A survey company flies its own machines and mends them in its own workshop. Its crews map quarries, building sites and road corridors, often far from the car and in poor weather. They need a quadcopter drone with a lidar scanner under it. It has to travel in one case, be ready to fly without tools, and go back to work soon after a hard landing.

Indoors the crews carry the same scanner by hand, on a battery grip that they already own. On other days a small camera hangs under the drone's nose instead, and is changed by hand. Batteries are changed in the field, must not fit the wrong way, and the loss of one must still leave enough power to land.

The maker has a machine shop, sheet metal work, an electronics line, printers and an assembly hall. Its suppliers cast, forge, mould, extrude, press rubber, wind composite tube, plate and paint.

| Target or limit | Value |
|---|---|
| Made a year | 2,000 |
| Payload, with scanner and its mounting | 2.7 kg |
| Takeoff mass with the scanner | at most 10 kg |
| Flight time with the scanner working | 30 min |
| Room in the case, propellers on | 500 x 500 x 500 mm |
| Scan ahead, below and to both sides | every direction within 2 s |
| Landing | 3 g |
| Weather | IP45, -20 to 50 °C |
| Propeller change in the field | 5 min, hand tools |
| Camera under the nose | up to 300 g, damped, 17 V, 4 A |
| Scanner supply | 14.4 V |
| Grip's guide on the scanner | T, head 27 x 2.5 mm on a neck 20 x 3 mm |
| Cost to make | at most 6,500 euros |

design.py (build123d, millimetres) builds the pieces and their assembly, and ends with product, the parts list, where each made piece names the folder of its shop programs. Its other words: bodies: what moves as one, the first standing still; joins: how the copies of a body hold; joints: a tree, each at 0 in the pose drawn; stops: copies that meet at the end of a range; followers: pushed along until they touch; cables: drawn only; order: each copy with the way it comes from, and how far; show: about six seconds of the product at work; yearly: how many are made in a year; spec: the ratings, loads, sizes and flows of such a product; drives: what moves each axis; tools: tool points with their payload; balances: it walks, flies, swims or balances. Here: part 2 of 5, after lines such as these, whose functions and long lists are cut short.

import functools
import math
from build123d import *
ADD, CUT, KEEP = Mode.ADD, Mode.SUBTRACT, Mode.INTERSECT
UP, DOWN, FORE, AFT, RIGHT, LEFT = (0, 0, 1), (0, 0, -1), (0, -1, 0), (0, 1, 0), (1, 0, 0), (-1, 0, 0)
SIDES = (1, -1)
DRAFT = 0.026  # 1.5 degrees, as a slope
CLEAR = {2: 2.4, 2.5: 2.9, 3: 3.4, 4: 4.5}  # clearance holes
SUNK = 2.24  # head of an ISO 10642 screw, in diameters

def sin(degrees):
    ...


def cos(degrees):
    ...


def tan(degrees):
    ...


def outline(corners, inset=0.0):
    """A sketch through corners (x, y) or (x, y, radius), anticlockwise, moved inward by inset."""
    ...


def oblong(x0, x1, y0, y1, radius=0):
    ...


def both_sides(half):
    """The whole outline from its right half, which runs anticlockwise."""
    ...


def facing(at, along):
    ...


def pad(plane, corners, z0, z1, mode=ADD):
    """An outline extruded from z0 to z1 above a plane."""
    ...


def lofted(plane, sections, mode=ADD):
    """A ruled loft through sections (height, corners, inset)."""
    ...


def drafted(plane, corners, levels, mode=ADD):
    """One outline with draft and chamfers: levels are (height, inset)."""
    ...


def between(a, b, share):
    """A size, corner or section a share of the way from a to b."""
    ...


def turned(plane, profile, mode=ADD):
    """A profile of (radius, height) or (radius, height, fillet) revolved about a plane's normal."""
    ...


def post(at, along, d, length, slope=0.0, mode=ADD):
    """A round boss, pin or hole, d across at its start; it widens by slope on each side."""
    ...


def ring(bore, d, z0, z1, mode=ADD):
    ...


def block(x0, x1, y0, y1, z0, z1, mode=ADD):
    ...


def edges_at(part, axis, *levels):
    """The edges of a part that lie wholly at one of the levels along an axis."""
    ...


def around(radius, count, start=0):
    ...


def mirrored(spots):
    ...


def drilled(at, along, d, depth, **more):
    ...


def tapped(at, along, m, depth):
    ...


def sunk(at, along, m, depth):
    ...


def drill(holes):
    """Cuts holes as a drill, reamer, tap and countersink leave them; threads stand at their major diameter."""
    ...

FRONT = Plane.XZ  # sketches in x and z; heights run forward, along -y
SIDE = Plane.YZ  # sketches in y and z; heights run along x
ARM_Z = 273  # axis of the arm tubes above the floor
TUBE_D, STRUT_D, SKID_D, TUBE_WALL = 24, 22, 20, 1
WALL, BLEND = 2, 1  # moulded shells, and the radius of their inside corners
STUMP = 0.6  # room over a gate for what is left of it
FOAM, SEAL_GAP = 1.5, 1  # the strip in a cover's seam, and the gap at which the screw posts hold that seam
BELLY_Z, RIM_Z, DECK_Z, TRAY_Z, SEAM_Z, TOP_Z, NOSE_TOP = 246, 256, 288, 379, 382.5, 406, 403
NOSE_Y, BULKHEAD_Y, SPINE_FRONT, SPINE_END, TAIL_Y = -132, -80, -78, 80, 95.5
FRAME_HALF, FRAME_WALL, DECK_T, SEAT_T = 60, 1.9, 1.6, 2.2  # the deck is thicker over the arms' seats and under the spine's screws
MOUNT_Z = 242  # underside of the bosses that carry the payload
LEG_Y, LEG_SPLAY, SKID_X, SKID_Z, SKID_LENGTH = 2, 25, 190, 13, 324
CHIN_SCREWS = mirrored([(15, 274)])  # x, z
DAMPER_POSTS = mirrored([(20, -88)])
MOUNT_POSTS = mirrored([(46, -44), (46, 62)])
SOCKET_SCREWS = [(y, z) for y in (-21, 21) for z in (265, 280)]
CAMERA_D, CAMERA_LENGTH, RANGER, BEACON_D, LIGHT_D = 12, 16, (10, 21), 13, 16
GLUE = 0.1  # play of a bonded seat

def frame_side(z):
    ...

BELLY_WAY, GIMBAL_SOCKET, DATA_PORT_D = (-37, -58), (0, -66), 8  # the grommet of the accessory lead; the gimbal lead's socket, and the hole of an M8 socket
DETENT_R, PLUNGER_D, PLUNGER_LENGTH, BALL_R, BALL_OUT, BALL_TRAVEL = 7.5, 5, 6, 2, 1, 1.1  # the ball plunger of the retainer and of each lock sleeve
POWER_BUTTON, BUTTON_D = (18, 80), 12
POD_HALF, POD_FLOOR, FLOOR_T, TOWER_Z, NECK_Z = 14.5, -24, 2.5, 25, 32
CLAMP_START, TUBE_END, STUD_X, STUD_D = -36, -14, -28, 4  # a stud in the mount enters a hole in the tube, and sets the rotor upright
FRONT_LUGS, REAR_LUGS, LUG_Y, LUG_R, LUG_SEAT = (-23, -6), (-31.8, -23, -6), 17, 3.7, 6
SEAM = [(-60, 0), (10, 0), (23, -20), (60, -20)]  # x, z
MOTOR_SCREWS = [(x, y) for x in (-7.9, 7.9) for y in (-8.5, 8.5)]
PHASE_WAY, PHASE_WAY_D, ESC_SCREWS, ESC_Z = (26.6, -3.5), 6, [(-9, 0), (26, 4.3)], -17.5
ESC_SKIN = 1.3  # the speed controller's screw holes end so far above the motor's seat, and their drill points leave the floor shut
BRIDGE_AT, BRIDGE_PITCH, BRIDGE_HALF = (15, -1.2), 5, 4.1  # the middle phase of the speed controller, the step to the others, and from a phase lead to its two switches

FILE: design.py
PAD_SPOTS, PAD_HALF, PAD_T, PAD_GAP = [(x, BRIDGE_AT[1]) for x in (10.9, 20)], (2.4, 7), 1.5, 1.2  # a thermal pad under each row of three switches
POD_VENT, POD_BUSH_X = (0, POD_HALF - 2.25, -17.3), -40  # a membrane inside one flank lets the sealed pod breathe, and a bush shuts the tube
LAMP_SLOPE, LAMP_Z, LAMP_SIZE, LAMP_DEPTH = 0.06, 1, (11.6, 32), 4.2
ANTENNA_TOP, ANTENNA_X, NECK_SCREW_Z = 88, 19.5, 28.5
GNSS_X, GNSS_D, GNSS_SEAM, GNSS_TOP = 18, 50, 29, 67
GNSS_LUGS = [(GNSS_X + x, y) for x, y in around(26, 4, 45)]


def pod_front(z):
    return 32.3 - LAMP_SLOPE * z


def pod_plan(back, front, half, nose, radius=3):
    """A section of the pod: straight flanks, which narrow to the lamp's face."""
    cheek = min(8.5, (front - back) / 4)
    right = [(back, -half, radius), ((max(back, -6) + radius + front - cheek) / 2, -half, 2 * half), (front - cheek, -half + (half - nose) * 0.25, 2), (front, -nose, 1)]
    return [*right, *((x, -y, r) for x, y, r in right[::-1])]


def pod_lower(inset=0.0, mode=ADD):
    floor = POD_FLOOR + (FLOOR_T if inset else 0)
    rows = [(floor, -20, 32.8, POD_HALF - 0.6), (-13, -29.5 + inset, 33.1, POD_HALF - 0.3), (inset, -30 + inset, 33.4, POD_HALF)]
    return lofted(Plane.XY, [(z, pod_plan(back, front, half, half - 7, 5), inset) for z, back, front, half in rows], mode)


def seam_side(side, mode=CUT):
    """All that lies above (1) or below (-1) the seam of mount and cap."""
    corners = [*SEAM, (SEAM[-1][0], side * 60), (SEAM[0][0], side * 60)]
    return pad(FRONT, corners[::side], -45, 45, mode)


def clamp_round(side, end):
    """Half of the collar round the tube; its end has draft."""
    with BuildPart() as collar:
        post((CLAMP_START, 0, 0), RIGHT, 2 * POD_HALF - 0.4, end - CLAMP_START)
        pad(FRONT, [(CLAMP_START, 0), (CLAMP_START + 20 * DRAFT, side * 20), (end, side * 20), (end, 0)][::-side], -20, 20, KEEP)
    return collar.part


def lug(x, side, levels):
    return drafted(Plane.XY, oblong(x - LUG_R, x + LUG_R, *sorted((side * 8, side * (LUG_Y + LUG_R))), LUG_R - 0.2), levels)


def motor_mount_blank(lugs):
    with BuildPart() as bosses:  # they take the bridge's heat, and pass the heads of two motor screws
        for x, y in PAD_SPOTS:
            drafted(Plane.XY, oblong(x - PAD_HALF[0], x + PAD_HALF[0], y - PAD_HALF[1], y + PAD_HALF[1], 1), [(POD_FLOOR + 1, -0.15), (ESC_Z - PAD_GAP, 0)])
        for spot in MOTOR_SCREWS:
            post((*spot, POD_FLOOR), UP, SUNK * 3 + 0.3, ESC_Z - POD_FLOOR, DRAFT, CUT)
    with BuildPart() as mount:
        pod_lower()
        add(clamp_round(-1, -24))
        for x in lugs:
            for side in SIDES:
                lug(x, side, [(-12, 1.8), (-9.5, 0.25), (0, 0)])
        if lugs == REAR_LUGS:  # the rest under a rear arm's end
            lofted(Plane.XY, [(-21, oblong(CLAMP_START + 0.9, CLAMP_START + 6, -2.2, 2.2, 1), 0), (-TUBE_D / 2 - 1, oblong(CLAMP_START + 0.5, -26, -2.5, 2.5, 1), 0)])
        pod_lower(1.8, CUT)
        drafted(Plane.XY, oblong(TUBE_END - 2, TUBE_END + 1.8, -13.4, 13.4), [(POD_FLOOR + 1, 0), (0, 0.5)])  # saddle
        post((0, 0, POD_FLOOR + 1), UP, 15.2, 3.6, -2 * DRAFT)  # a roof over the motor's bearing
        post((CLAMP_START - 1, 0, 0), RIGHT, TUBE_D + GLUE, TUBE_END - CLAMP_START + 1, mode=CUT)
        post((TUBE_END, 0, 0), RIGHT, TUBE_D - 4, 4, mode=CUT)
        post((STUD_X, 0, -TUBE_D / 2 - 0.5), UP, STUD_D, 2.5, -DRAFT)
        seam_side(1)
        for spot in ESC_SCREWS:
            post((*spot, ESC_Z), DOWN, 4.4, ESC_Z - POD_FLOOR - 1, DRAFT)
        add(bosses.part)
        post((0, 0, POD_FLOOR), UP, 12, 3.2, -DRAFT, CUT)
        post((*PHASE_WAY, POD_FLOOR), UP, PHASE_WAY_D, FLOOR_T, mode=CUT)
    return mount.part


def mount_holes(lugs):
    vent = drilled(Vector(POD_VENT) + (0, 1.9, 0), FORE, 1.5, 2.3)
    return [*(tapped((x, side * LUG_Y, 0), DOWN, 2.5, 7) for x in lugs for side in SIDES), *(sunk((*spot, POD_FLOOR + FLOOR_T), DOWN, 3, 4) for spot in MOTOR_SCREWS),
            *({**tapped((*spot, ESC_Z), DOWN, 2, 4.5), "depth": ESC_Z - POD_FLOOR - ESC_SKIN} for spot in ESC_SCREWS), vent]


def make_motor_mount(lugs):
    with BuildPart() as mount:
        add(motor_mount_blank(lugs))
        drill(mount_holes(lugs))
    return mount.part


TOWER_PLAN = pod_plan(3, pod_front(TOWER_Z), 10.5, 6)
NECK_PLAN = pod_plan(3.6, pod_front(NECK_Z), 10, 5.6)
TIP_PLAN = pod_plan(12.5, 29, 7, 3.6)


def pod_upper(inset=0.0, mode=ADD):
    rows = [(SEAM[-1][1] - 1, pod_plan(-1, pod_front(SEAM[-1][1] - 1), POD_HALF + 0.2, 7.2)), (0, pod_plan(0, pod_front(0), POD_HALF - 0.1, 6.8)), (TOWER_Z - inset, TOWER_PLAN)]
    return lofted(Plane.XY, [(z, plan, inset) for z, plan in rows], mode)


def neck(grow=0.0, mode=ADD, more=0.0):
    """The spigot on which the antenna sits."""
    return lofted(Plane.XY, [(TOWER_Z, TOWER_PLAN, 1.7 - grow), (NECK_Z + more, between(TOWER_PLAN, NECK_PLAN, 1 + more / (NECK_Z - TOWER_Z)), 1.7 - grow)], mode)


def neck_room(grow=0.0, mode=CUT):
    return drafted(Plane.XY, oblong(9, 26, -5.5, 5.5, 3), [(TOWER_Z - WALL - 1, -grow), (NECK_Z - 1.5 + grow, 0.3 - grow)], mode)


LAMP = Plane((pod_front(LAMP_Z), 0, LAMP_Z), x_dir=AFT, z_dir=(1, 0, LAMP_SLOPE))
LAMP_WAY_Y = -10.5  # where the lamp's lead passes, along the lamp
CAP_HOLES = [drilled((5, 0, NECK_SCREW_Z), RIGHT, 1.8, 6), drilled(LAMP.from_local_coords((0, LAMP_WAY_Y, 0)), -LAMP.z_dir, 4, 3)]


def pod_cap_blank(lugs):
    with BuildPart() as cap:
        pod_upper()
        add(clamp_round(1, 9))
        for x in lugs:
            for side in SIDES:
                lug(x, side, [(0, 0), (LUG_SEAT + 4.5, 0.25)])
        pod_upper(WALL, CUT)
        neck()
        neck_room()
        post((CLAMP_START - 1, 0, 0), RIGHT, TUBE_D + GLUE, 6 - CLAMP_START, mode=CUT)
        seam_side(-1)
        for x in lugs:
            for side in SIDES:
                post((x, side * LUG_Y, LUG_SEAT), UP, 4.9, 8, DRAFT, CUT)
                post((x, side * LUG_Y, 0), UP, CLEAR[2.5], LUG_SEAT, mode=CUT)
        post((ANTENNA_X, 0, NECK_Z - 2), UP, 4, 2, mode=CUT)
    return cap.part


def make_pod_cap(lugs):
    with BuildPart() as cap:
        add(pod_cap_blank(lugs))
        drill(CAP_HOLES)
    return cap.part


def antenna_body(inset=0.0, mode=ADD):
    rows = [(TOWER_Z, TOWER_PLAN, 0), (NECK_Z + 0.5, NECK_PLAN, 0), (NECK_Z + 7, pod_plan(7.5, pod_front(NECK_Z + 7), 9.4, 5.2), 0),
            (ANTENNA_TOP - 1 - inset, TIP_PLAN, 0), (ANTENNA_TOP - inset, TIP_PLAN, 0.6)]
    return lofted(Plane.XY, [(z, plan, inset + more) for z, plan, more in rows[:4 if inset else 5]], mode)


NECK_SCREW_X = 3.15
ANTENNA_HOLES = [drilled((NECK_SCREW_X, 0, NECK_SCREW_Z), RIGHT, 2.4, 2.5)]


def antenna_cover_blank():
    with BuildPart() as cover:
        antenna_body()
        antenna_body(1.6, CUT)
    return cover.part


def make_antenna_cover():
    with BuildPart() as cover:
        add(antenna_cover_blank())
        drill(ANTENNA_HOLES)
    return cover.part


GNSS = Plane((GNSS_X, 0, 0))


def make_gnss_dish():
    r = GNSS_D / 2
    with BuildPart() as dish:
        turned(GNSS, [(0, TOWER_Z), (r - 3, TOWER_Z), (r - 0.1, GNSS_SEAM - 2), (r, GNSS_SEAM), (r - 1.8, GNSS_SEAM), (r - 3.6, TOWER_Z + 1.8), (0, TOWER_Z + 1.8)])
        for spot in GNSS_LUGS:
            post((*spot, GNSS_SEAM), DOWN, 5.6, WALL)
        lofted(Plane.XY, [(TOWER_Z + 1, TOWER_PLAN, 0), (NECK_Z + STUMP, NECK_PLAN, 0.1)])  # this collar holds the antenna clear of the cap's sprue
        fillet(edges_at(dish, Axis.Z, TOWER_Z + 1.8), BLEND)
        neck(GLUE, CUT, STUMP)
        for spot in GNSS_LUGS:
            post((*spot, GNSS_SEAM), DOWN, 2.4, 4, mode=CUT)
            post((*spot, GNSS_SEAM - WALL), DOWN, 4.6, 3, mode=CUT)
    return dish.part


def gnss_room(grow=0.0, mode=CUT):
    r = GNSS_D / 2 + grow
    return turned(GNSS, [(0, GNSS_SEAM), (r - 1.9, GNSS_SEAM), (r - 2.1, GNSS_SEAM + 4), (r - 3.7, GNSS_SEAM + 6), (r - 6.7, GNSS_TOP - 1.8 + grow, 1), (0, GNSS_TOP - 1.8 + grow)], mode)


def make_gnss_cap():
    r = GNSS_D / 2
    with BuildPart() as cap:
        turned(GNSS, [(0, GNSS_SEAM), (r, GNSS_SEAM), (r - 0.3, GNSS_SEAM + 5), (r - 1.9, GNSS_SEAM + 6.5), (r - 5, GNSS_TOP, 2), (0, GNSS_TOP)])
        for spot in GNSS_LUGS:
            turned(Plane((*spot, 0)), [(0, GNSS_SEAM), (2.8, GNSS_SEAM), (2.6, GNSS_SEAM + 7, 1.2), (0, GNSS_SEAM + 7)])
        gnss_room()
        for spot in GNSS_LUGS:
            post((*spot, GNSS_SEAM), UP, 1.8, 5.3, mode=CUT)
    return cap.part


LENS_OUTLINE, LENS_WALL = oblong(-LAMP_SIZE[0] / 2, LAMP_SIZE[0] / 2, -LAMP_SIZE[1] / 2, LAMP_SIZE[1] / 2, 2), 1.2


def make_lamp_lens():
    with BuildPart() as lens:
        drafted(Plane.XY, LENS_OUTLINE, [(0, 0), (LAMP_DEPTH - 1, 0.1), (LAMP_DEPTH, 0.9)])
        drafted(Plane.XY, LENS_OUTLINE, [(0, LENS_WALL), (LAMP_DEPTH - LENS_WALL, LENS_WALL + 0.1)], CUT)
        fillet(edges_at(lens, Axis.Z, LAMP_DEPTH - LENS_WALL), LENS_WALL / 2)
    return lens.part


# ---------------------------------------------------------------- motors and propellers

MOTOR_D, STATOR_D, STATOR_BORE, STACK_TOP, STACK, AIR_GAP, SLOTS, POLES = 67, 59, 20, -32, 10, 0.4, 24, 28
YOKE_TOP, YOKE_END, YOKE_BORE, BELL_END, HUB_Z = -27.5, -45.5, 64, -51, -53
SHAFT_D, BEARING_D, BEARING_W, BEARING_RING, TUBE_TIP = 8, 16, 5, 10.6, -45
BEARING_ZS = (POD_FLOOR - BEARING_W, TUBE_TIP)
BEARING_GRIP = 0.012  # a motor bearing's seat still grips at 80 C; its inner ring slides on, and is clamped
BASE_SEAT, JOURNAL, LEAD_IN = (BEARING_D - BEARING_GRIP) / 2, SHAFT_D / 2 - 0.003, 0.3
HUB_T, HUB_PILOT, HUB_SCREWS, PIVOT_X, GUARD_T, HUB_WAIST = 4, 10, [(0, -8.5), (0, 8.5)], 19, 2.5, 14.5
BUSH_SUNK, ACCESS_D, WAVE_GAP, WAVE_T = 0.5, 6.2, 0.7, 0.15  # the seat of a blade's bush in the guard; the holes by which the hub screws pass it; a wave washer
WASHER_T, BLADE_T, BLADE_BUSH_D, BLADE_BUSH_BORE, BLADE_WASHER = 1, 5, 7, 4.1, (7.3, 13)
BLADE_Z = HUB_Z - HUB_T - WASHER_T - BLADE_T / 2
GUARD_Z = BLADE_Z - BLADE_T / 2 - WAVE_GAP

BASE_OUTSIDE = [(STATOR_BORE / 2 - 0.45, TUBE_TIP), (STATOR_BORE / 2 - 0.02, TUBE_TIP + 0.6), (STATOR_BORE / 2 - 0.02, STACK_TOP), (15.5, STACK_TOP), (15.5, -26.5), (33, -26.5), (33, -25.5), (29, POD_FLOOR)]
BASE_BORE = [(BASE_SEAT + LEAD_IN, POD_FLOOR), (BASE_SEAT, POD_FLOOR - LEAD_IN), (BASE_SEAT, BEARING_ZS[0]), (7, BEARING_ZS[0]), (7, TUBE_TIP + BEARING_W), (BASE_SEAT, TUBE_TIP + BEARING_W),
             (BASE_SEAT, TUBE_TIP + LEAD_IN), (BASE_SEAT + LEAD_IN, TUBE_TIP)]
BASE_HOLES = [*(tapped((*spot, POD_FLOOR), DOWN, 3, 9) for spot in MOTOR_SCREWS), drilled((*PHASE_WAY, POD_FLOOR), DOWN, PHASE_WAY_D, 4)]


def make_motor_base():
    with BuildPart() as base:
        turned(Plane.XY, BASE_OUTSIDE + BASE_BORE)
        drill(BASE_HOLES)
    return base.part


BELL_WEB, BELL_RIM, BELL_SPIGOT, BELL_STOCK = BELL_END + 2.2, BELL_END + 2.5, YOKE_END + 2.8, 0.4
BELL_SEAT = [(YOKE_BORE / 2 - 0.5, BELL_SPIGOT), (YOKE_BORE / 2 - 0.03, BELL_SPIGOT - 0.5), (YOKE_BORE / 2 - 0.03, YOKE_END), (MOTOR_D / 2 - 0.8, YOKE_END)]  # takes the magnet ring


def bell_profile(stock=0.0):
    """The bell as turned, or as cast, with stock on its seat, on both faces of its hub and in its bore."""
    mouth = [(SHAFT_D / 2 - 1.5 * stock, HUB_Z - stock)] if stock else [(SHAFT_D / 2, HUB_Z + LEAD_IN), (SHAFT_D / 2 + LEAD_IN, HUB_Z)]
    seat = [(YOKE_BORE / 2 + 0.2, BELL_SPIGOT), (YOKE_BORE / 2 + stock, YOKE_END + stock), (MOTOR_D / 2 - 0.8, YOKE_END + stock)] if stock else BELL_SEAT
    return [*mouth, (12 - 0.15 * stock, HUB_Z - stock), (12.3, BELL_END), (24.5, BELL_END + 0.6), (25.5, BELL_END), (MOTOR_D / 2 - 0.8, BELL_END), (MOTOR_D / 2 - 0.05, BELL_END + 0.8), (MOTOR_D / 2, BELL_RIM),
            (MOTOR_D / 2 - 0.72, BELL_RIM + 0.3), *seat[::-1], (30.3, BELL_SPIGOT), (29.8, BELL_WEB), (12.3, BELL_WEB), (12, -46.5), (5.3, -46.5), (5.2, TUBE_TIP + stock), (SHAFT_D / 2 - 0.8 * stock, TUBE_TIP + stock)]


BELL_SPOKES = 6
BELL_HOLES = [tapped((*spot, HUB_Z), UP, 3, 7.5) for spot in HUB_SCREWS]


def bell_window(k):
    return [(r * cos(a + 360 * k / BELL_SPOKES), r * sin(a + 360 * k / BELL_SPOKES), 1.6) for r, a in ((14.8, -20), (24, -24), (24.6, 0), (24, 24), (14.8, 20))]


def motor_bell_blank(stock=BELL_STOCK):
    with BuildPart() as bell:
        turned(Plane.XY, bell_profile(stock))
        for k in range(BELL_SPOKES):
            drafted(Plane.XY, bell_window(k), [(BELL_END - 1, 0.1), (BELL_WEB + 1, -0.1)], CUT)
    return bell.part


def make_motor_bell():
    """With shaft and magnet ring it is balanced by putty between the spokes"""
    with BuildPart() as bell:
        add(motor_bell_blank(0))
        drill(BELL_HOLES)
    return bell.part


SHAFT_TOP = POD_FLOOR - 0.5
SHAFT_PROFILE = [(0, GUARD_Z), (2.7, GUARD_Z), (3, GUARD_Z + 0.3), (3, HUB_Z - 3), (HUB_PILOT / 2 - 0.35, HUB_Z - 3), (HUB_PILOT / 2 - 0.05, HUB_Z - 2.7), (HUB_PILOT / 2 - 0.05, HUB_Z), (SHAFT_D / 2 + 0.015, HUB_Z),
                 (SHAFT_D / 2 + 0.015, TUBE_TIP - 0.8), (JOURNAL, TUBE_TIP - 0.4), (JOURNAL, SHAFT_TOP - 0.4), (SHAFT_D / 2 - 0.4, SHAFT_TOP), (0, SHAFT_TOP)]
SHAFT_HOLES = [tapped((0, 0, SHAFT_TOP), DOWN, 4, 8), tapped((0, 0, GUARD_Z), UP, 3, 5.5)]


def make_motor_shaft():
    with BuildPart() as shaft:
        turned(Plane.XY, SHAFT_PROFILE)
        drill(SHAFT_HOLES)
    return shaft.part


SPACER_BORE, SPACER_D, SPACER_COLLAR, SPACER_LENGTH = 8.1, 10.4, 13.7, BEARING_ZS[0] - TUBE_TIP - BEARING_W  # this length and the base's shoulder are held to 0.02
SPACER_PROFILE = [(SPACER_BORE / 2 + LEAD_IN, 0), (SPACER_D / 2, 0), (SPACER_D / 2, 2), (SPACER_COLLAR / 2, 4), (SPACER_COLLAR / 2, SPACER_LENGTH - 4), (SPACER_D / 2, SPACER_LENGTH - 2), (SPACER_D / 2, SPACER_LENGTH),
                  (SPACER_BORE / 2 + LEAD_IN, SPACER_LENGTH), (SPACER_BORE / 2, SPACER_LENGTH - LEAD_IN), (SPACER_BORE / 2, LEAD_IN)]


def make_bearing_spacer():
    """As long as the base's shoulder, so that the shaft's screw clamps both inner rings and not the balls; its collar centres it for the shaft"""
    with BuildPart() as spacer:
        turned(Plane.XY, SPACER_PROFILE)
    return spacer.part


SHAFT_CAP_T = 2.8
SHAFT_CAP_HOLE = sunk((0, 0, SHAFT_CAP_T), DOWN, 4, SHAFT_CAP_T + 1)


def make_shaft_cap():
    """Takes the screw's pull to the upper bearing's inner ring"""
    with BuildPart() as cap:
        post((0, 0, 0), UP, SPACER_D, SHAFT_CAP_T)
        drill([SHAFT_CAP_HOLE])
    return cap.part


HUB_OUTLINE = both_sides([(0, -HUB_WAIST, 12), (PIVOT_X + 7.5, -6.5, 6), (PIVOT_X + 7.5, 6.5, 6), (0, HUB_WAIST, 12)])
HUB_HOLES = [*(tapped((side * PIVOT_X, 0, HUB_T), DOWN, 4, HUB_T + 1.5) for side in SIDES), drilled((0, 0, HUB_T), DOWN, HUB_PILOT, HUB_T + 1)]


def hub_plate_blank():
    with BuildPart() as plate:
        pad(Plane.XY, HUB_OUTLINE, 0, HUB_T)
        for spot in HUB_SCREWS:
            post((*spot, 0), UP, CLEAR[3], HUB_T, mode=CUT)
    return plate.part


def make_hub_plate():
    with BuildPart() as plate:
        add(hub_plate_blank())
        drill(HUB_HOLES)
    return plate.part


GUARD_HOLES = [drilled((side * PIVOT_X, 0, GUARD_T), DOWN, BLADE_BUSH_BORE, GUARD_T + 1) for side in SIDES]


def hub_guard_blank():
    with BuildPart() as plate:
        pad(Plane.XY, HUB_OUTLINE, 0, GUARD_T)
        post((0, 0, 0), UP, CLEAR[3], GUARD_T, mode=CUT)
        for spot in HUB_SCREWS:
            post((*spot, 0), UP, ACCESS_D, GUARD_T, mode=CUT)
        for side in SIDES:
            pad(Plane.XY, oblong(*sorted((side * 5.5, side * 12.5)), -4, 4, 2), 0, GUARD_T, CUT)
    return plate.part


def make_hub_guard():
    """The lower plate of the hub, which ties both blade screws together against the blades' pull."""
    with BuildPart() as plate:
        add(hub_guard_blank())
        drill(GUARD_HOLES)
        for side in SIDES:
            post((side * PIVOT_X, 0, GUARD_T), DOWN, BLADE_BUSH_D + GLUE / 2, BUSH_SUNK, mode=CUT)
    return plate.part


BLADE_BUSH_LENGTH = HUB_Z - HUB_T - GUARD_Z + BUSH_SUNK


def make_blade_bush():
    """A blade turns on it. Its screw clamps it between hub plate and guard, so that both share the blade's pull"""
    with BuildPart() as bush:
        ring(BLADE_BUSH_BORE, BLADE_BUSH_D, 0, BLADE_BUSH_LENGTH)
    return bush.part


# A blade of the 533 mm propeller, from its pivot: radius, leading edge, chord, blade angle, thickness, height of the leading edge.
BLADE_ROWS = [(0, 7, 14.5, 0, 4.3, 0), (10, 9.5, 21, 0, 4.3, 0), (20, 10.5, 29, 11, 4.3, 1.5), (32, 12, 42, 20, 4.3, 3.5), (48, 14.5, 51, 21, 4.3, 5), (70, 15.5, 50, 19, 4, 5.5), (100, 15, 45, 16.5, 3.6, 6),
              (135, 13, 38, 14, 3, 6.5), (170, 10, 31, 12, 2.5, 7.5), (200, 6.5, 25, 10.5, 2, 8.5), (222, 2.5, 19.5, 9.5, 1.7, 9.5), (238, -3, 13, 9, 1.4, 10), (247.5, -9.5, 6, 8.5, 1.1, 10)]
BLADE_LAND, BLADE_ROOT_D, BLADE_HEEL = 0.8, 16, 7.6
# Share of the chord, and share of the thickness in the aerofoil and in the neck, a full section that blends into it.
AEROFOIL = [(0, 0, 0), (0.04, 0.48, 0.7), (0.12, 0.8, 0.94), (0.3, 1, 1), (0.55, 0.8, 1), (0.8, 0.4, 0.92), (0.93, 0.15, 0.56), (1, 0, 0)]
NECK_BLEND = (10, 48)  # radii between which the neck becomes the aerofoil


def blade_line(row, hand, side):
    """The upper (1), lower (-1) or middle (0) line of a blade's section."""
    x, lead, chord, angle, thick, high = row
    full = min(max((NECK_BLEND[1] - x) / (NECK_BLEND[1] - NECK_BLEND[0]), 0), 1)
    section = [(u, BLADE_LAND + (thick - BLADE_LAND) * (slim + full * (neck - slim))) for u, slim, neck in AEROFOIL]
    return [Vector(x, hand * (lead - u * chord * cos(angle)), high - u * chord * sin(angle) + 0.14 * chord * u * (1 - u) * min(angle / 12, 1) + side * t / 2) for u, t in section]


def aerofoil(hand):
    sections = []
    for row in BLADE_ROWS:
        upper, lower = (blade_line(row, hand, side) for side in SIDES)
        curves = [Edge.make_spline(line, parameters=[math.sqrt(u) for u, *_ in AEROFOIL]) for line in (upper, lower)]
        sections.append(Face(Wire([curves[0], Edge.make_line(upper[-1], lower[-1]), curves[1], Edge.make_line(lower[0], upper[0])])))
    return loft(sections)


def blade(hand):
    with BuildPart() as part:
        aerofoil(hand)
        turned(Plane.XY, [(0, -BLADE_T / 2), (BLADE_ROOT_D / 2 - 0.1, -BLADE_T / 2), (BLADE_ROOT_D / 2, 0), (BLADE_ROOT_D / 2 - 0.1, BLADE_T / 2), (0, BLADE_T / 2)])
        block(-BLADE_ROOT_D, -BLADE_HEEL, -5, 5, -BLADE_T, BLADE_T, CUT)  # a flat for the gate
        post((0, 0, -BLADE_T / 2), UP, BLADE_BUSH_D + 0.2, BLADE_T, mode=CUT)
    return part.part


def make_blade_ccw():
    return blade(1)


def make_blade_cw():
    return blade(-1)


# ---------------------------------------------------------------- legs (z up the strut from the skid's axis, y along the skid)

LEG = Plane((SKID_X, LEG_Y, SKID_Z), x_dir=(cos(LEG_SPLAY), 0, sin(LEG_SPLAY)), z_dir=(-sin(LEG_SPLAY), 0, cos(LEG_SPLAY)))
STRUT_START, TEE_TOP, STRAP_AT, COLLAR_START, SOCKET_START, COLLAR_END, STRUT_END, ELBOW = 12.5, 36, 137, 236, 248, 262, 270.5, 285
TEE_HALF, TEE_D, SOCKET_D, SOCKET_NOSE, COLLAR_D, CAP_D, CAP_GRIP = 20, 25, 31, 27, 33, 26, 16
SOCKET_FLANGE, SOCKET_HALF = 4.2, 28
KEY_Z, KEY_D, KEY_LENGTH = SOCKET_START + 3, 4, 26  # a pin through the strut lies along the skid, and enters two slots of the socket
SOCKET_SEAT, NOSE_R = STRUT_D + 0.05, SOCKET_NOSE / 2 - 0.03


def socket_face(y):
    return FRAME_HALF + SOCKET_FLANGE - DRAFT * abs(y)

def socket_core(mode=CUT):
    """The strut's bore with stock in it, and four slots that make the nose a collet; two of them open out for the strut's pin."""
    r, out, end = STRUT_D / 2, NOSE_R + 1, COLLAR_END - 1
    keyway = [(SOCKET_START, KEY_D / 2 + 1), (SOCKET_START + 1.5, KEY_D / 2 + 0.1), (KEY_Z + 2.4, KEY_D / 2 + 0.03), (KEY_Z + 3.5, 0.9), (end, 0.75)]
    with BuildPart() as core:
        lofted(LEG, [(z, oblong(-half, half, -out, out), 0) for z, half in keyway])
        lofted(LEG, [(z, oblong(-out, out, -half, half), 0) for z, half in ((SOCKET_START, 1), (end, 0.75))])
        post(LEG.from_local_coords((0, 0, SOCKET_START)), LEG.z_dir, 2 * NOSE_R, end - SOCKET_START, mode=KEEP)
        turned(LEG, [(0, SOCKET_START), (r + 0.7, SOCKET_START), (r - 0.25, SOCKET_START + 1), (r - 0.55, STRUT_END), (9, STRUT_END), (8.5, STRUT_END + 3.5), (0, STRUT_END + 3.5)])
    return add(core.part, mode=mode) if mode != Mode.PRIVATE else core.part


def socket_pocket(mode=CUT):
    """Cores the elbow out, square to the strut."""
    rows = [(-16, 11.6, ELBOW - 8, ELBOW + 24, 5), (1, 11, ELBOW - 7.5, ELBOW + 9.5, 5), (8, 8, ELBOW - 7.3, ELBOW + 7, 5), (11.5, 4.5, ELBOW - 7, ELBOW + 3, 4)]
    return lofted(Plane(LEG.origin, x_dir=AFT, z_dir=LEG.x_dir), [(x, oblong(-half, half, z0, z1, r), 0) for x, half, z0, z1, r in rows], mode)


def behind_socket(mode=CUT):
    """The frame's flank, on which the socket lies."""
    low, high, fall = RIM_Z - 4, DECK_Z + 4, FRAME_HALF * tan(LEG_SPLAY)
    return pad(FRONT, [(0, low - fall), (frame_side(low), low), (FRAME_HALF, ARM_Z), (frame_side(high), high), (0, high - fall)], -LEG_Y - SOCKET_HALF - 3, -LEG_Y + SOCKET_HALF + 3, mode)


def leg_socket_blank():
    r = SOCKET_D / 2
    with BuildPart() as socket:
        turned(LEG, [(0, SOCKET_START), (NOSE_R, SOCKET_START), (NOSE_R, COLLAR_END), (r, COLLAR_END + 0.6), (r, ELBOW + 13, 11), (0, ELBOW + 13)])
        post((FRAME_HALF - 1, LEG_Y, ARM_Z - 0.5), RIGHT, SOCKET_D - 1.2, 12, -0.04)
        lofted(FRONT, [(y - LEG_Y, oblong(FRAME_HALF - 1, socket_face(y), RIM_Z + 2 + lean, DECK_Z - 1 - lean), 0) for y, lean in ((-SOCKET_HALF, 0.8), (0, 0), (SOCKET_HALF, 0.8))])
        behind_socket()
        socket_core()
        socket_pocket()
    return socket.part


SOCKET_HOLES = [sunk((socket_face(abs(y) + 4.5), LEG_Y + y, z), LEFT, 4, 5) for y, z in SOCKET_SCREWS]


def make_leg_socket():
    with BuildPart() as socket:
        add(leg_socket_blank())
        post(LEG.from_local_coords((0, 0, SOCKET_START)), LEG.z_dir, SOCKET_SEAT, STRUT_END - SOCKET_START, mode=CUT)
        drill(SOCKET_HOLES)
    return socket.part


COLLAR_SCREW, COLLAR_LUG, COLLAR_SLIT = (-18.5, 250), 6, 1.6  # y and z of the screw; half the width over the lugs


def leg_collar_blank():
    r, (y, z) = COLLAR_D / 2, COLLAR_SCREW
    with BuildPart() as collar:
        turned(Plane.XY, [(0, COLLAR_START), (r - 2.2, COLLAR_START), (r - 2, COLLAR_START + 2), (r - 0.5, COLLAR_START + 3), (r, SOCKET_START), (r - 0.4, COLLAR_END - 0.3), (0, COLLAR_END - 0.3)])
        lofted(Plane.XY, [(at, oblong(-COLLAR_LUG + lean, COLLAR_LUG - lean, front, -11, 1.5), 0) for at, front, lean in ((COLLAR_START + 3, y - 3.6, 0.2), (SOCKET_START, y - 4, 0), (z + 3, y - 3.8, 0.12), (COLLAR_END - 2, -r + 1.5, 0.3))])
        turned(Plane.XY, [(0, COLLAR_START), (STRUT_D / 2 + 0.45, COLLAR_START), (STRUT_D / 2 + 0.2, SOCKET_START), (SOCKET_NOSE / 2 - 0.6, SOCKET_START), (SOCKET_NOSE / 2 - 0.3, COLLAR_END), (0, COLLAR_END)], CUT)
        lofted(Plane.XY, [(at, oblong(-half, half, -26, -8), 0) for at, half in ((COLLAR_START, COLLAR_SLIT / 2 + 0.25), (SOCKET_START, COLLAR_SLIT / 2), (COLLAR_END, COLLAR_SLIT / 2 + 0.25))], CUT)
    return collar.part


COLLAR_HOLES = [drilled((0, 0, COLLAR_END - 0.3), DOWN, SOCKET_NOSE, COLLAR_END - SOCKET_START - 0.2), drilled((COLLAR_LUG, *COLLAR_SCREW), LEFT, CLEAR[3], COLLAR_LUG - 0.3), tapped((-COLLAR_LUG, *COLLAR_SCREW), RIGHT, 3, COLLAR_LUG + 0.2)]


def make_leg_collar():
    """A slit collar that closes the socket's nose on the strut, and shuts the strut's pin in."""
    with BuildPart() as collar:
        add(leg_collar_blank())
        drill(COLLAR_HOLES)
    return collar.part


def tee_bores(mode=CUT):
    r = (STRUT_D + GLUE) / 2
    return [*(post((0, 0, 0), (0, side, 0), SKID_D + GLUE, TEE_HALF, 0.01, mode) for side in SIDES),
            turned(Plane.XY, [(0, 6), (9.7, 6), (9.9, STRUT_START), (r, STRUT_START), (r + 0.25, TEE_TOP), (0, TEE_TOP)], mode)]


def make_skid_tee():
    with BuildPart() as tee:
        turned(FRONT, [(0, -TEE_HALF), (TEE_D / 2 - 0.6, -TEE_HALF), (TEE_D / 2, -TEE_HALF + 1), (TEE_D / 2, TEE_HALF - 1), (TEE_D / 2 - 0.6, TEE_HALF), (0, TEE_HALF)])
        turned(Plane.XY, [(0, 0), (TEE_D / 2 - 0.6, 0), (13.2, STRUT_START), (13.2, TEE_TOP - 0.8), (12.6, TEE_TOP), (0, TEE_TOP)])
        tee_bores()
    return tee.part


def make_skid_cap():
    """The skid's end lies on z = 0."""
    r, bore = CAP_D / 2, 0.97 * SKID_D / 2
    with BuildPart() as cap:
        turned(Plane.XY, [(0, 0), (bore, 0), (bore, -CAP_GRIP + 1), (bore + 0.8, -CAP_GRIP), (r - 1, -CAP_GRIP), (r - 0.5, -13), (r - 1.2, -12), (r - 0.4, -11), (r - 0.3, -8), (r - 1, -7), (r, -6), (r, 3, 2), (r - 6, 4.5, 10), (0, 4.5)])
    return cap.part


# ---------------------------------------------------------------- gimbal damper and converter

class Sheet:
    """Bent sheet metal, built panel by panel; flat=True lays the same panels out as the blank."""

    K = 0.38  # neutral line, for an inner radius of one thickness

    def __init__(self, thickness, flat):
        self.t, self.flat, self.bends = thickness, flat, []

    def panel(self, plane, sketch):
        extrude(plane * sketch, self.t, dir=plane.z_dir)

    def bend(self, plane, angle, spans):
        """A bend from a plane's y axis toward its x, up if positive, across the spans of y. Gives the plane of the next panel."""
        allowance = math.radians(abs(angle)) * (1 + self.K) * self.t
        if self.flat:
            for span in spans:
                pad(plane, oblong(0, allowance, *span), 0, self.t)
            self.bends.append(([plane.from_local_coords((allowance / 2, y, 0)) for y0, y1 in spans for y in (y0 - 0.5, y1 + 0.5)], angle))
            return plane.shift_origin(plane.from_local_coords((allowance, 0, 0)))
        axis = Axis(plane.from_local_coords((0, 0, 2 * self.t if angle > 0 else -self.t)), plane.y_dir * (-1 if angle > 0 else 1))
        for span in spans:
            revolve(Plane(plane.origin, x_dir=plane.y_dir, z_dir=plane.x_dir) * outline(oblong(*span, 0, self.t)), axis, abs(angle))
        return Plane(axis.position + (plane.origin - axis.position).rotate(Axis((0, 0, 0), axis.direction), abs(angle)), *(way.rotate(Axis((0, 0, 0), axis.direction), abs(angle)) for way in (plane.x_dir, plane.z_dir)))


def bar(a, b, width):
    """A strip with round ends from a to b, in the sketch that is open."""
    SlotCenterPoint((Vector(a) + Vector(b)) / 2, b, width)


PORT_Y, DAMPER_R, DAMPER_Z, DAMPER_TILT, DAMPER_SPAN, DAMPER_D, DAMPER_NECK = -124, 76, 214, 40, 13, 17, 7
DAMPER_HEADINGS = (-34, 43, 137, 214)
DAMPER_T, BRANCH, EYE_D, SPIDER_Z = 2.5, 6, 14, 225
DAMPER_FRAME_Z = MOUNT_Z - DAMPER_T
PORT_THREAD, CAN_BORE, FINE_PITCH, CAN_D, CAN_TOP, CAN_END, CAN_WAY_Z = 26, 35, 1, 40, 217, 183, 194


def branch_sizes(plate_z, lift):
    """For a plate with its underside at plate_z and an eye lift above the damper's middle: where the bend starts, and the straight length after it."""
    r, z = DAMPER_R + lift * sin(DAMPER_TILT), DAMPER_Z + lift * cos(DAMPER_TILT)
    length = (plate_z - z - DAMPER_T * (1 - cos(DAMPER_TILT))) / sin(DAMPER_TILT)
    return r - DAMPER_T * sin(DAMPER_TILT) - length * cos(DAMPER_TILT), length


def branches(sheet, inner, start, length):
    """Four arms that run out from radius inner, bend down at start and end in an eye."""
    with BuildSketch() as arm:
        Rectangle(length, BRANCH, align=(Align.MIN, Align.CENTER))
        with Locations((length, 0)):
            Circle(EYE_D / 2)
            Circle(DAMPER_NECK / 2, mode=CUT)
    for heading in DAMPER_HEADINGS:
        plane = Plane((start * cos(heading), start * sin(heading), 0), x_dir=(cos(heading), sin(heading), 0), z_dir=UP)
        pad(plane, oblong(inner - start, 0, -BRANCH / 2, BRANCH / 2), 0, DAMPER_T)
        sheet.panel(sheet.bend(plane, -DAMPER_TILT, [(-BRANCH / 2, BRANCH / 2)]), arm.sketch)


def damper_frame(flat=False):
    """About the payload port's axis: a ring under the belly, four branches, and two stays, tied by a bar, that rise to the chin."""
    sheet, (start, length) = Sheet(DAMPER_T, flat), branch_sizes(DAMPER_FRAME_Z, DAMPER_SPAN / 2)
    nodes = [((start - 3.5) * cos(heading), (start - 3.5) * sin(heading)) for heading in DAMPER_HEADINGS]
    pads, stay, top, width, tab_z = [(x, y - PORT_Y) for x, y in DAMPER_POSTS], 35, 20, 5, 267
    root = nodes[0][1] + width
    run, rise = NOSE_Y - PORT_Y - root - 2 * DAMPER_T, tab_z - DAMPER_FRAME_Z - 2 * DAMPER_T
    slope, high, hole = math.degrees(math.atan2(rise, run)), math.hypot(run, rise), CHIN_SCREWS[0][1] - tab_z
    with BuildSketch() as base:
        for a, b in ((nodes[3], nodes[0]), (nodes[0], nodes[1]), (nodes[1], pads[0]), (pads[0], pads[1]), (pads[1], nodes[2]), (nodes[2], nodes[3])):
            bar(a, b, width)
        with Locations(*pads):
            Circle(4.5)
            Circle(CLEAR[3] / 2, mode=CUT)
        with Locations(*mirrored([(stay, root - width / 2)])):
            Rectangle(width, width)
    stays = [outline([(0, stay - 2.5), (1, stay - 2.5), (high - 1, top - 4), (high, top - 4), (high, top + 2.5), (high - 1, top + 2.5), (3.5, stay + 2.5), (0, stay + 2.5)])]
    stays += [stays[0].mirror(Plane.XZ), outline(oblong(high - 5, high - 1, -top - 1, top + 1))]
    with BuildSketch() as ears:
        for side in SIDES:
            add(outline([(0, side * (top - 4)), (0, side * (top + 2.5)), (hole, side * (top + 2.5), 2), (hole, side * (top - 4))][::-side]))
        with Locations(*[(hole, x) for x, _ in CHIN_SCREWS]):
            Circle(4.5)
            Circle(CLEAR[3] / 2, mode=CUT)
    with BuildPart() as frame:
        sheet.panel(Plane.XY, base.sketch)
        branches(sheet, start - 3.5, start, length)
        plane = sheet.bend(Plane((0, root, 0), x_dir=AFT, z_dir=UP), slope, [(-stay - 2.5, -stay + 2.5), (stay - 2.5, stay + 2.5)])
        for face in stays:
            sheet.panel(plane, face)
        sheet.panel(sheet.bend(plane.shift_origin(plane.from_local_coords((high, 0, 0))), 90 - slope, [(-top - 2.5, -top + 4), (top - 4, top + 2.5)]), ears.sketch)
    return frame.part, sheet.bends


def make_damper_frame():
    return damper_frame()[0]


def damper_spider(flat=False):
    sheet = Sheet(DAMPER_T, flat)
    with BuildPart() as spider:
        ring(PORT_THREAD + 0.3, CAN_D - 2, 0, DAMPER_T)
        branches(sheet, PORT_THREAD / 2 + 3, *branch_sizes(SPIDER_Z, -DAMPER_SPAN / 2 - DAMPER_T))
    return spider.part, sheet.bends


def make_damper_spider():
    return damper_spider()[0]


def make_damper_ball():
    """About its middle, with a neck for each eye, and the tail by which it is pulled in."""
    half, neck_r, lip = DAMPER_SPAN / 2, DAMPER_NECK / 2, DAMPER_SPAN / 2 + DAMPER_T
    with BuildPart() as ball:
        turned(Plane.XY, [(0, -lip - 2), (5, -lip - 2, 0.8), (5.5, -lip), (neck_r, -lip), (neck_r, -half), (5, -half), (DAMPER_D / 2, -3.2, 4), (DAMPER_D / 2, 3.2, 4), (5, half), (neck_r, half),
                          (neck_r, lip), (5, lip), (4.6, lip + 1.2), (1.8, lip + 3), (1.5, lip + 12), (0, lip + 12)])
    return ball.part


PORT_TOP, PORT_BORE = 237, 18
PORT_PROFILE = [(PORT_BORE / 2, CAN_TOP), (PORT_THREAD / 2 - 0.8, CAN_TOP), (PORT_THREAD / 2, CAN_TOP + 0.8), (PORT_THREAD / 2, SPIDER_Z + 0.5), (PORT_THREAD / 2 - 0.8, SPIDER_Z + 0.5), (PORT_THREAD / 2 - 0.8, SPIDER_Z + DAMPER_T),
                (17.5, SPIDER_Z + DAMPER_T), (17.5, PORT_TOP - 3), (15, PORT_TOP), (PORT_BORE / 2, PORT_TOP)]
PORT_WAY = (0, 17.5, 232)  # the gimbal lead enters here; its cores are soldered to the insert, and potted
PORT_SCREW = (0, -17.5, 232)  # closes the hole through which the resin is poured
PORT_HOLES = [drilled(PORT_WAY, FORE, 4.1, 9.5), tapped(PORT_SCREW, AFT, 2.5, 9.5)]
# The can's bayonet: three unevenly spaced pins of the ring pass notches in the can's lip, and a foam ring holds the lip against them.
# After a quarter turn they reach the ends of their grooves, and a latch pin springs through the can's wall; a fingertip frees it
RING_END, RING_SHOULDER, SPIGOT_R = CAN_TOP - 11.8, CAN_TOP + SEAL_GAP, CAN_BORE / 2 - 0.05
BAYONET_ANGLES, BAYONET_TURN, GROOVE_CUTTER, GROOVE_WIDE, LATCH_D, LATCH_LENGTH, LATCH_TRAVEL = (0, 125, 250), 90, 6, 2.5, 3.5, 8, 3
BAYONET_Z, BAYONET_PIN, BAYONET_LENGTH, BAYONET_OUT, BAYONET_GROOVE, NOTCH_D, CLICK_Z = CAN_TOP - 3.5, 2, 5, 18.5, 18.9, 3, CAN_TOP - 8
RING_PROFILE = [(PORT_THREAD / 2, RING_END), (SPIGOT_R - 0.6, RING_END), (SPIGOT_R, RING_END + 0.6), (SPIGOT_R, RING_SHOULDER), (19, RING_SHOULDER), (19, SPIDER_Z - 0.6), (18.4, SPIDER_Z), (PORT_THREAD / 2, SPIDER_Z)]
RING_HOLES = [*(drilled((SPIGOT_R * cos(a), SPIGOT_R * sin(a), BAYONET_Z), (-cos(a), -sin(a), 0), BAYONET_PIN - 0.1, 6.5, ream=BAYONET_PIN) for a in BAYONET_ANGLES),
              drilled((0, SPIGOT_R, CLICK_Z), FORE, PLUNGER_D + GLUE, 6)]
CAN_FLOOR, GROOVE_Z, GROOVE_R = CAN_END + 2, BAYONET_Z + BAYONET_PIN / 2 + 0.03 - GROOVE_WIDE, BAYONET_GROOVE - GROOVE_CUTTER / 2
CAN_GROOVES = [(a + 2, a + BAYONET_TURN - 2) for a in BAYONET_ANGLES]  # the cutter's middle runs between these angles
CAN_PROFILE = [(0, CAN_END), (CAN_D / 2 - 0.6, CAN_END), (CAN_D / 2, CAN_END + 0.6), (CAN_D / 2, CAN_TOP - 0.5), (CAN_D / 2 - 0.5, CAN_TOP), (CAN_BORE / 2 + 0.6, CAN_TOP), (CAN_BORE / 2, CAN_TOP - 0.6),
               (CAN_BORE / 2, CAN_FLOOR), (0, CAN_FLOOR)]
CAN_NOTCHES, CONVERTER_D, CONVERTER_HIGH, CONVERTER_SCREWS = [around(CAN_BORE / 2, 1, a + BAYONET_TURN)[0] for a in BAYONET_ANGLES], 33, 20, around(14.5, 3, 55)
CAN_HOLES = [drilled((CAN_D / 2, 0, CAN_WAY_Z), LEFT, 7, 4.5), drilled((0, CAN_D / 2, CLICK_Z), FORE, LATCH_D + 0.3, 3, countersink=6.5), *(sunk((*spot, CAN_END), UP, 2, 2.5) for spot in CONVERTER_SCREWS)]


def make_payload_connector():
    with BuildPart() as connector:
        turned(Plane.XY, PORT_PROFILE)
        drill(PORT_HOLES)
    return connector.part


def make_connector_ring():
    """Holds the connector to the spider, set with thread lock, and stays there when the payload is changed."""
    with BuildPart() as nut:
        turned(Plane.XY, RING_PROFILE)
        drill(RING_HOLES)
    return nut.part


def make_converter_can():
    with BuildPart() as can:
        turned(Plane.XY, CAN_PROFILE)
        with BuildSketch(Plane.XY.offset(GROOVE_Z)):
            for start, end in CAN_GROOVES:
                SlotArc(Edge.make_circle(GROOVE_R, start_angle=start, end_angle=end), GROOVE_CUTTER)
        extrude(amount=GROOVE_WIDE, mode=CUT)
        for spot in CAN_NOTCHES:
            post((*spot, CAN_TOP), DOWN, NOTCH_D, CAN_TOP - BAYONET_Z, mode=CUT)
        drill(CAN_HOLES)
    return can.part


# ---------------------------------------------------------------- belly mount

PLATE, ISOLATOR_HIGH, ISOLATOR_PITCH = 2, 16, 25
FLOAT_Z = MOUNT_Z - 2 * PLATE - ISOLATOR_HIGH
ISOLATORS = mirrored([(52, -23), (52, 41)])  # about the scanner's centre of mass
ISOLATOR_SCREWS = [(x, y + side * ISOLATOR_PITCH / 2) for x, y in ISOLATORS for side in SIDES]
ADAPTER_HALF, ADAPTER_SCREWS = 22, mirrored([(12, -11), (12, 49)])
PLATE_PLAN, FLOAT_PLAN = (-57, 57, -51, 69), (-57, 57, -41, 59)


def make_mount_plate():
    with BuildPart() as plate:
        pad(Plane.XY, oblong(*PLATE_PLAN, 6), 0, PLATE)
        pad(Plane.XY, oblong(-39, 39, -40, 58, 8), 0, PLATE, CUT)
        for spot in MOUNT_POSTS + ISOLATOR_SCREWS:
            post((*spot, 0), UP, CLEAR[3], PLATE, mode=CUT)
    return plate.part


def make_floating_plate():
    with BuildPart() as plate:
        pad(Plane.XY, oblong(*FLOAT_PLAN, 6), 0, PLATE)
        for side in SIDES:
            for y in range(-33, 52, 14):
                pad(Plane.XY, oblong(*sorted((side * 22, side * 43)), y - 3.5, y + 3.5, 3), 0, PLATE, CUT)
        for y0, y1 in ((-2, 40), (-35, -19)):
            pad(Plane.XY, oblong(-13, 13, y0, y1, 5), 0, PLATE, CUT)
        for spot in ADAPTER_SCREWS + ISOLATOR_SCREWS:
            post((*spot, 0), UP, CLEAR[3], PLATE, mode=CUT)
    return plate.part


# ---------------------------------------------------------------- scanner (about the drum's middle; y along the body, z toward its grille)

DRUM_AT, SCANNER_TILT, HEAD_TILT, HEAD_OUT = (0, -32, 100), 17, 28, 66
SCANNER = Plane(DRUM_AT, x_dir=RIGHT, z_dir=(0, -sin(SCANNER_TILT), cos(SCANNER_TILT)))
HEAD_AXIS = Vector(0, cos(HEAD_TILT), sin(HEAD_TILT))
DRIVE = Plane(HEAD_AXIS * HEAD_OUT, x_dir=RIGHT, z_dir=HEAD_AXIS)  # on the body's slanted face, z inward
DRUM = Plane((0, 0, 0), x_dir=RIGHT, z_dir=(0, -sin(HEAD_TILT), cos(HEAD_TILT)))  # z to the lid, y to the drive
CASE_HALF, CASE_FRONT, CASE_END, CASE_TOP, CASE_UNDER, CASE_WALL, CASE_ROOF, COVER_DEPTH = 36, 42, 166, 79, -17, 2.5, 4, 10
SLANT = [(CASE_FRONT, (HEAD_OUT - CASE_FRONT * cos(HEAD_TILT)) / sin(HEAD_TILT)), ((HEAD_OUT - CASE_UNDER * sin(HEAD_TILT)) / cos(HEAD_TILT), CASE_UNDER)]
CASE_OUTLINE = [(*SLANT[0], 6), (*SLANT[1], 8), (152, CASE_UNDER, 8), (CASE_END, -3, 8), (CASE_END, 68, 6), (156, CASE_TOP, 6), (CASE_FRONT, CASE_TOP, 3)]
COVER_SCREWS = [(47, 63), (87, -12), (158, -4), (158, 69.5)]  # y, z
PORT_LOBE = 7
FISHEYE, FISHEYE_D, NADIR_Y, BUTTON = (120, 36), 22, 116, (-22, 143)
GRILLE, GRILLE_T, GRILLE_SCREWS = (-35, 35, 61, 109), 0.8, [(x, y) for x in (-32, 0, 32) for y in (64, 106)]
MESH_FIELDS, MESH_COUNT, MESH_PITCH, MESH_D = mirrored([(16.2, 85)]), (7, 9), 3.6, 2.2
VENTS = [oblong(*sorted((side * 3.5, side * 29)), 68, 102, 3.5) for side in SIDES]
SOCKET_SLOT, HOUSING_PILOT, HOUSING_SCREWS = oblong(-17, 17, 68, 74, 2.9), 38, around(23.5, 4, 45)
YOKE_Y, YOKE_FEET, YOKE_SCREWS, TOE_SCREWS = 46, mirrored([(29, 54)]), mirrored([(11, 91)]), mirrored([(12, 126)])
SLIDE_SCREWS, DATA_PORT = (12, 48), (-29, 130)
CASE_SKIN, END_PAD, ROOF_PADS = 2, 5, [(CASE_FRONT + 2, 67), (103, 109), (123, 136)]
SOCKET_Z = (SOCKET_SLOT[0][1] + SOCKET_SLOT[2][1]) / 2
PANEL_SCREWS = mirrored([(27, SOCKET_Z)])


def in_drive(spot):
    return DRIVE.from_local_coords(spot)


def case_room():
    """The hollow of the scanner's extrusion: a thin skin, a thicker front, pads for the screws and a screw port in four corners"""
    with BuildSketch() as room:
        add(outline(CASE_OUTLINE, CASE_SKIN))
        add(outline([(0, CASE_UNDER), SLANT[1], SLANT[0], (CASE_FRONT, 100), (0, 100)], -CASE_WALL), mode=CUT)
        for y0, y1 in ROOF_PADS:
            add(outline([(y0 - 2, CASE_TOP), (y0, CASE_TOP - CASE_ROOF, 1), (y1, CASE_TOP - CASE_ROOF, 1), (y1 + 2, CASE_TOP)]), mode=CUT)
        for z in SLIDE_SCREWS:
            add(outline([(CASE_END, z - 8), (CASE_END, z + 8), (CASE_END - END_PAD, z + 3.5, 1), (CASE_END - END_PAD, z - 3.5, 1)]), mode=CUT)
        with Locations(*COVER_SCREWS):
            Circle(PORT_LOBE / 2 + 1, mode=CUT)
        offset(amount=-BLEND)
        offset(amount=BLEND)
    return room.sketch.faces().sort_by(SortBy.AREA)[-1]


CASE_HOLES = [*(tapped((side * CASE_HALF, y, z), (-side, 0, 0), 2.5, 6) for side in SIDES for y, z in COVER_SCREWS),
              *(tapped((*spot, CASE_TOP), DOWN, 2, 5) for spot in GRILLE_SCREWS), *(tapped((*spot, CASE_TOP), DOWN, 3, 5) for spot in YOKE_FEET + TOE_SCREWS),
              *(sunk(in_drive((*spot, 0)), HEAD_AXIS, 3, 4) for spot in HOUSING_SCREWS), *(tapped((0, CASE_END, z), FORE, 3, 6) for z in SLIDE_SCREWS),
              drilled((0, NADIR_Y, CASE_UNDER), UP, CAMERA_D + GLUE, 4), drilled((*BUTTON, CASE_TOP), DOWN, BUTTON_D, 5), drilled((*DATA_PORT, CASE_TOP), DOWN, DATA_PORT_D, 5),
              *(drilled((x, CASE_FRONT, z), AFT, CLEAR[2.5], CASE_WALL + 0.3) for x, z in PANEL_SCREWS)]


def make_scanner_body():
    with BuildPart() as body:
        pad(SIDE, CASE_OUTLINE, -CASE_HALF, CASE_HALF)
        extrude(SIDE.offset(-CASE_HALF) * case_room(), 2 * CASE_HALF, dir=RIGHT, mode=CUT)
        post(DRIVE.origin, HEAD_AXIS, HOUSING_PILOT, CASE_WALL + 0.5, mode=CUT)
        for vent in VENTS:
            pad(Plane.XY, vent, CASE_TOP - CASE_ROOF - 0.5, CASE_TOP, CUT)
        pad(FRONT, SOCKET_SLOT, -CASE_FRONT - CASE_WALL - 0.5, -CASE_FRONT, CUT)
        drill(CASE_HOLES)
    return body.part


COVER_SEAT, LENS_RISE = 3, 6


def side_cover_body(inset=0.0, mode=ADD):
    with BuildPart() as body:
        drafted(SIDE, CASE_OUTLINE, [(CASE_HALF, inset), (CASE_HALF + 4.5 - 0.4 * inset, 0.15 + inset), (CASE_HALF + COVER_DEPTH - inset, 5 + 0.4 * inset)])
        turned(facing((CASE_HALF + COVER_DEPTH - inset, *FISHEYE), RIGHT), [(0, -1), (22 - inset, -1), (22 - inset, 0), (14.5 - 0.4 * inset, LENS_RISE), (0, LENS_RISE)])
    return add(body.part, mode=mode) if mode != Mode.PRIVATE else body.part


def make_scanner_cover_left():
    with BuildPart() as cover:
        side_cover_body()
        side_cover_body(1.6, CUT)
        for y, z in COVER_SCREWS:
            post((CASE_HALF, y, z), RIGHT, 8, COVER_DEPTH - 1.5, DRAFT)
        drafted(SIDE, CASE_OUTLINE, [(CASE_HALF, 0), (CASE_HALF + 4.5, 0.15), (CASE_HALF + COVER_DEPTH, 5), (CASE_HALF + 20, 5)], KEEP)
        for y, z in COVER_SCREWS:
            post((CASE_HALF + COVER_SEAT, y, z), RIGHT, 5, COVER_DEPTH, DRAFT, CUT)
            post((CASE_HALF, y, z), RIGHT, CLEAR[2.5], COVER_SEAT, mode=CUT)
        post((CASE_HALF + COVER_DEPTH, *FISHEYE), RIGHT, FISHEYE_D + GLUE, LENS_RISE, mode=CUT)
    return cover.part


def make_scanner_cover_right():
    with BuildPart() as cover:
        add(mirror(make_scanner_cover_left(), Plane.YZ, mode=Mode.PRIVATE))
    return cover.part


def make_scanner_grille():
    with BuildPart() as grille:
        with BuildSketch():
            add(outline(oblong(*GRILLE, 2)))
            with Locations(*MESH_FIELDS), GridLocations(MESH_PITCH, MESH_PITCH, *MESH_COUNT):
                Circle(MESH_D / 2, mode=CUT)
            with Locations(*GRILLE_SCREWS):
                Circle(CLEAR[2] / 2, mode=CUT)
        extrude(amount=GRILLE_T)
    return grille.part


SLIDE_OUTLINE = [(-x, CASE_END + y) for x, y in both_sides([(10, 0), (10, 3), (13.5, 3), (13.5, 5.5)])][::-1]
SLIDE_SPAN = (2, 60)
SLIDE_HOLES = [sunk((0, CASE_END + 5.5, z), FORE, 3, 7) for z in SLIDE_SCREWS]


def make_grip_slide():
    """The guide on which the battery grip slides when the scanner is carried by hand."""
    with BuildPart() as slide:
        pad(Plane.XY, SLIDE_OUTLINE, *SLIDE_SPAN)
        drill(SLIDE_HOLES)
    return slide.part


def under_plate(y):
    """Height of the floating plate over the scanner, at y along it."""
    return (FLOAT_Z - DRUM_AT[2] - y * sin(SCANNER_TILT)) / cos(SCANNER_TILT)


TOE_T = 3.5
ADAPTER_OUTLINE = [(YOKE_Y, CASE_TOP), (58, CASE_TOP), (61, CASE_TOP + 6), (108, CASE_TOP + 6), (111, CASE_TOP), (131, CASE_TOP), (131, CASE_TOP + TOE_T), (120, CASE_TOP + TOE_T), (120, under_plate(120)), (YOKE_Y, under_plate(YOKE_Y))]
ADAPTER_ROOM = [(59, CASE_TOP + 8.5), (106, CASE_TOP + 8.5), (106, under_plate(106) - 2.6), (59, under_plate(59) - 2.6)]
ADAPTER_HOLES = [*(tapped(SCANNER.to_local_coords(Vector(*spot, FLOAT_Z)), (0, -sin(SCANNER_TILT), -cos(SCANNER_TILT)), 3, 7) for spot in ADAPTER_SCREWS),
                 *(tapped((x, YOKE_Y, z), AFT, 3, 7) for x, z in YOKE_SCREWS), *(drilled((*spot, CASE_TOP + TOE_T), DOWN, CLEAR[3], 5) for spot in TOE_SCREWS)]


def make_scanner_adapter():
    with BuildPart() as adapter:
        pad(SIDE, ADAPTER_OUTLINE, -ADAPTER_HALF, ADAPTER_HALF)
        pad(SIDE, ADAPTER_ROOM, -ADAPTER_HALF, ADAPTER_HALF, CUT)
        drill(ADAPTER_HOLES)
    return adapter.part


YOKE = Plane((0, YOKE_Y - PLATE, CASE_TOP + 2 * PLATE), x_dir=LEFT, z_dir=AFT)  # the yoke's front face; y runs up from its bends


def scanner_yoke(flat=False):
    sheet, foot = Sheet(PLATE, flat), [(-35.5, -22.5), (22.5, 35.5)]
    with BuildSketch() as face:
        add(outline(both_sides([(19.5, -3.5), (19.5, 2, 1), (22.5, 2, 1), (22.5, 0), (35.5, 0), (35.5, 5, 2), (21, 16, 2)])))
        for side in SIDES:
            add(outline([(side * x, y, 1) for x, y in ((16.5, 5), (30, 5), (19.5, 13))][::side]), mode=CUT)
        with Locations(*[(x, z - YOKE.origin.Z) for x, z in YOKE_SCREWS]):
            Circle(CLEAR[3] / 2, mode=CUT)
    with BuildSketch() as feet:
        for span, (x, y) in zip(foot, YOKE_FEET[::-1]):
            add(outline([(0, span[0]), (11.5, span[0], 2), (11.5, span[1], 2), (0, span[1])]))
            with Locations((y - YOKE_Y - PLATE, x)):
                Circle(CLEAR[3] / 2, mode=CUT)
    with BuildPart() as yoke:
        sheet.panel(Plane.XY, face.sketch)
        sheet.panel(sheet.bend(Plane((0, 0, 0), x_dir=FORE, z_dir=UP), 90, foot), feet.sketch)
    return yoke.part, sheet.bends


def make_scanner_yoke():
    return scanner_yoke()[0]


# The head's drive, along its axis from the body's slanted face
HEAD_GAP, HEAD_SHAFT, HEAD_BEARING, HEAD_RING, HEAD_SEATS, HEAD_BORE, HEAD_FLANGE = 2, 17, 26, 19.9, (4, 15), 13, 33
HEAD_STATOR_D, HEAD_STACK_Z, HEAD_STACK, HEAD_END, HEAD_SHAFT_END, END_PLATE_T, HOUSING_D = 40, 25, 8, 42, 40, 1.5, 48
ENCODER_T, SHIELD_T, SHIELD_D = 2.5, 1.5, 27  # the encoder's ring lies on a steel shield, 2 mm from the motor's magnets
HEAD_SEAT, HEAD_JOURNAL = HEAD_BEARING / 2 + 0.012, HEAD_SHAFT / 2 + 0.003  # the turning rings are pressed, the standing ones bonded
END_SCREWS, CRADLE_SCREWS = around(22, 3, 90), around(12.5, 4, 45)
HOUSING_FLANGE = 8.5
HOUSING_OUTSIDE = [(HOUSING_PILOT / 2 - 0.4, 0), (HOUSING_PILOT / 2 - 0.03, 0.4), (HOUSING_PILOT / 2 - 0.03, CASE_WALL), (26.5, CASE_WALL), (26.5, HOUSING_FLANGE + 1), (HOUSING_D / 2, HOUSING_FLANGE + 1), (HOUSING_D / 2, HEAD_END)]
HOUSING_WAISTS = [(21.5, HOUSING_FLANGE, 34), (15.5, HOUSING_FLANGE, 18)]  # radius, from, to: the wall is thinned round the stator and round the bearings
HOUSING_BACK = [(HEAD_STATOR_D / 2 + 0.025, HEAD_END), (HEAD_STATOR_D / 2 + 0.025, HEAD_STACK_Z), (18.8, HEAD_STACK_Z), (18.8, HEAD_SEATS[1] + BEARING_W), (HEAD_SEAT, HEAD_SEATS[1] + BEARING_W), (HEAD_SEAT, HEAD_SEATS[1]), (11.8, HEAD_SEATS[1])]
HOUSING_FRONT = [(11.8, HEAD_SEATS[0] + BEARING_W), (HEAD_SEAT, HEAD_SEATS[0] + BEARING_W), (HEAD_SEAT, 3.5), (HEAD_FLANGE / 2 + 0.4, 3.5), (HEAD_FLANGE / 2 + 0.4, 0)]  # the last step is the labyrinth
HOUSING_HOLES = [*(tapped((*spot, CASE_WALL), UP, 3, HOUSING_FLANGE - CASE_WALL + 1.2) for spot in HOUSING_SCREWS), *(tapped((*spot, HEAD_END), DOWN, 2, 5) for spot in END_SCREWS)]
CLIP_Z = HEAD_SEATS[1] + BEARING_W
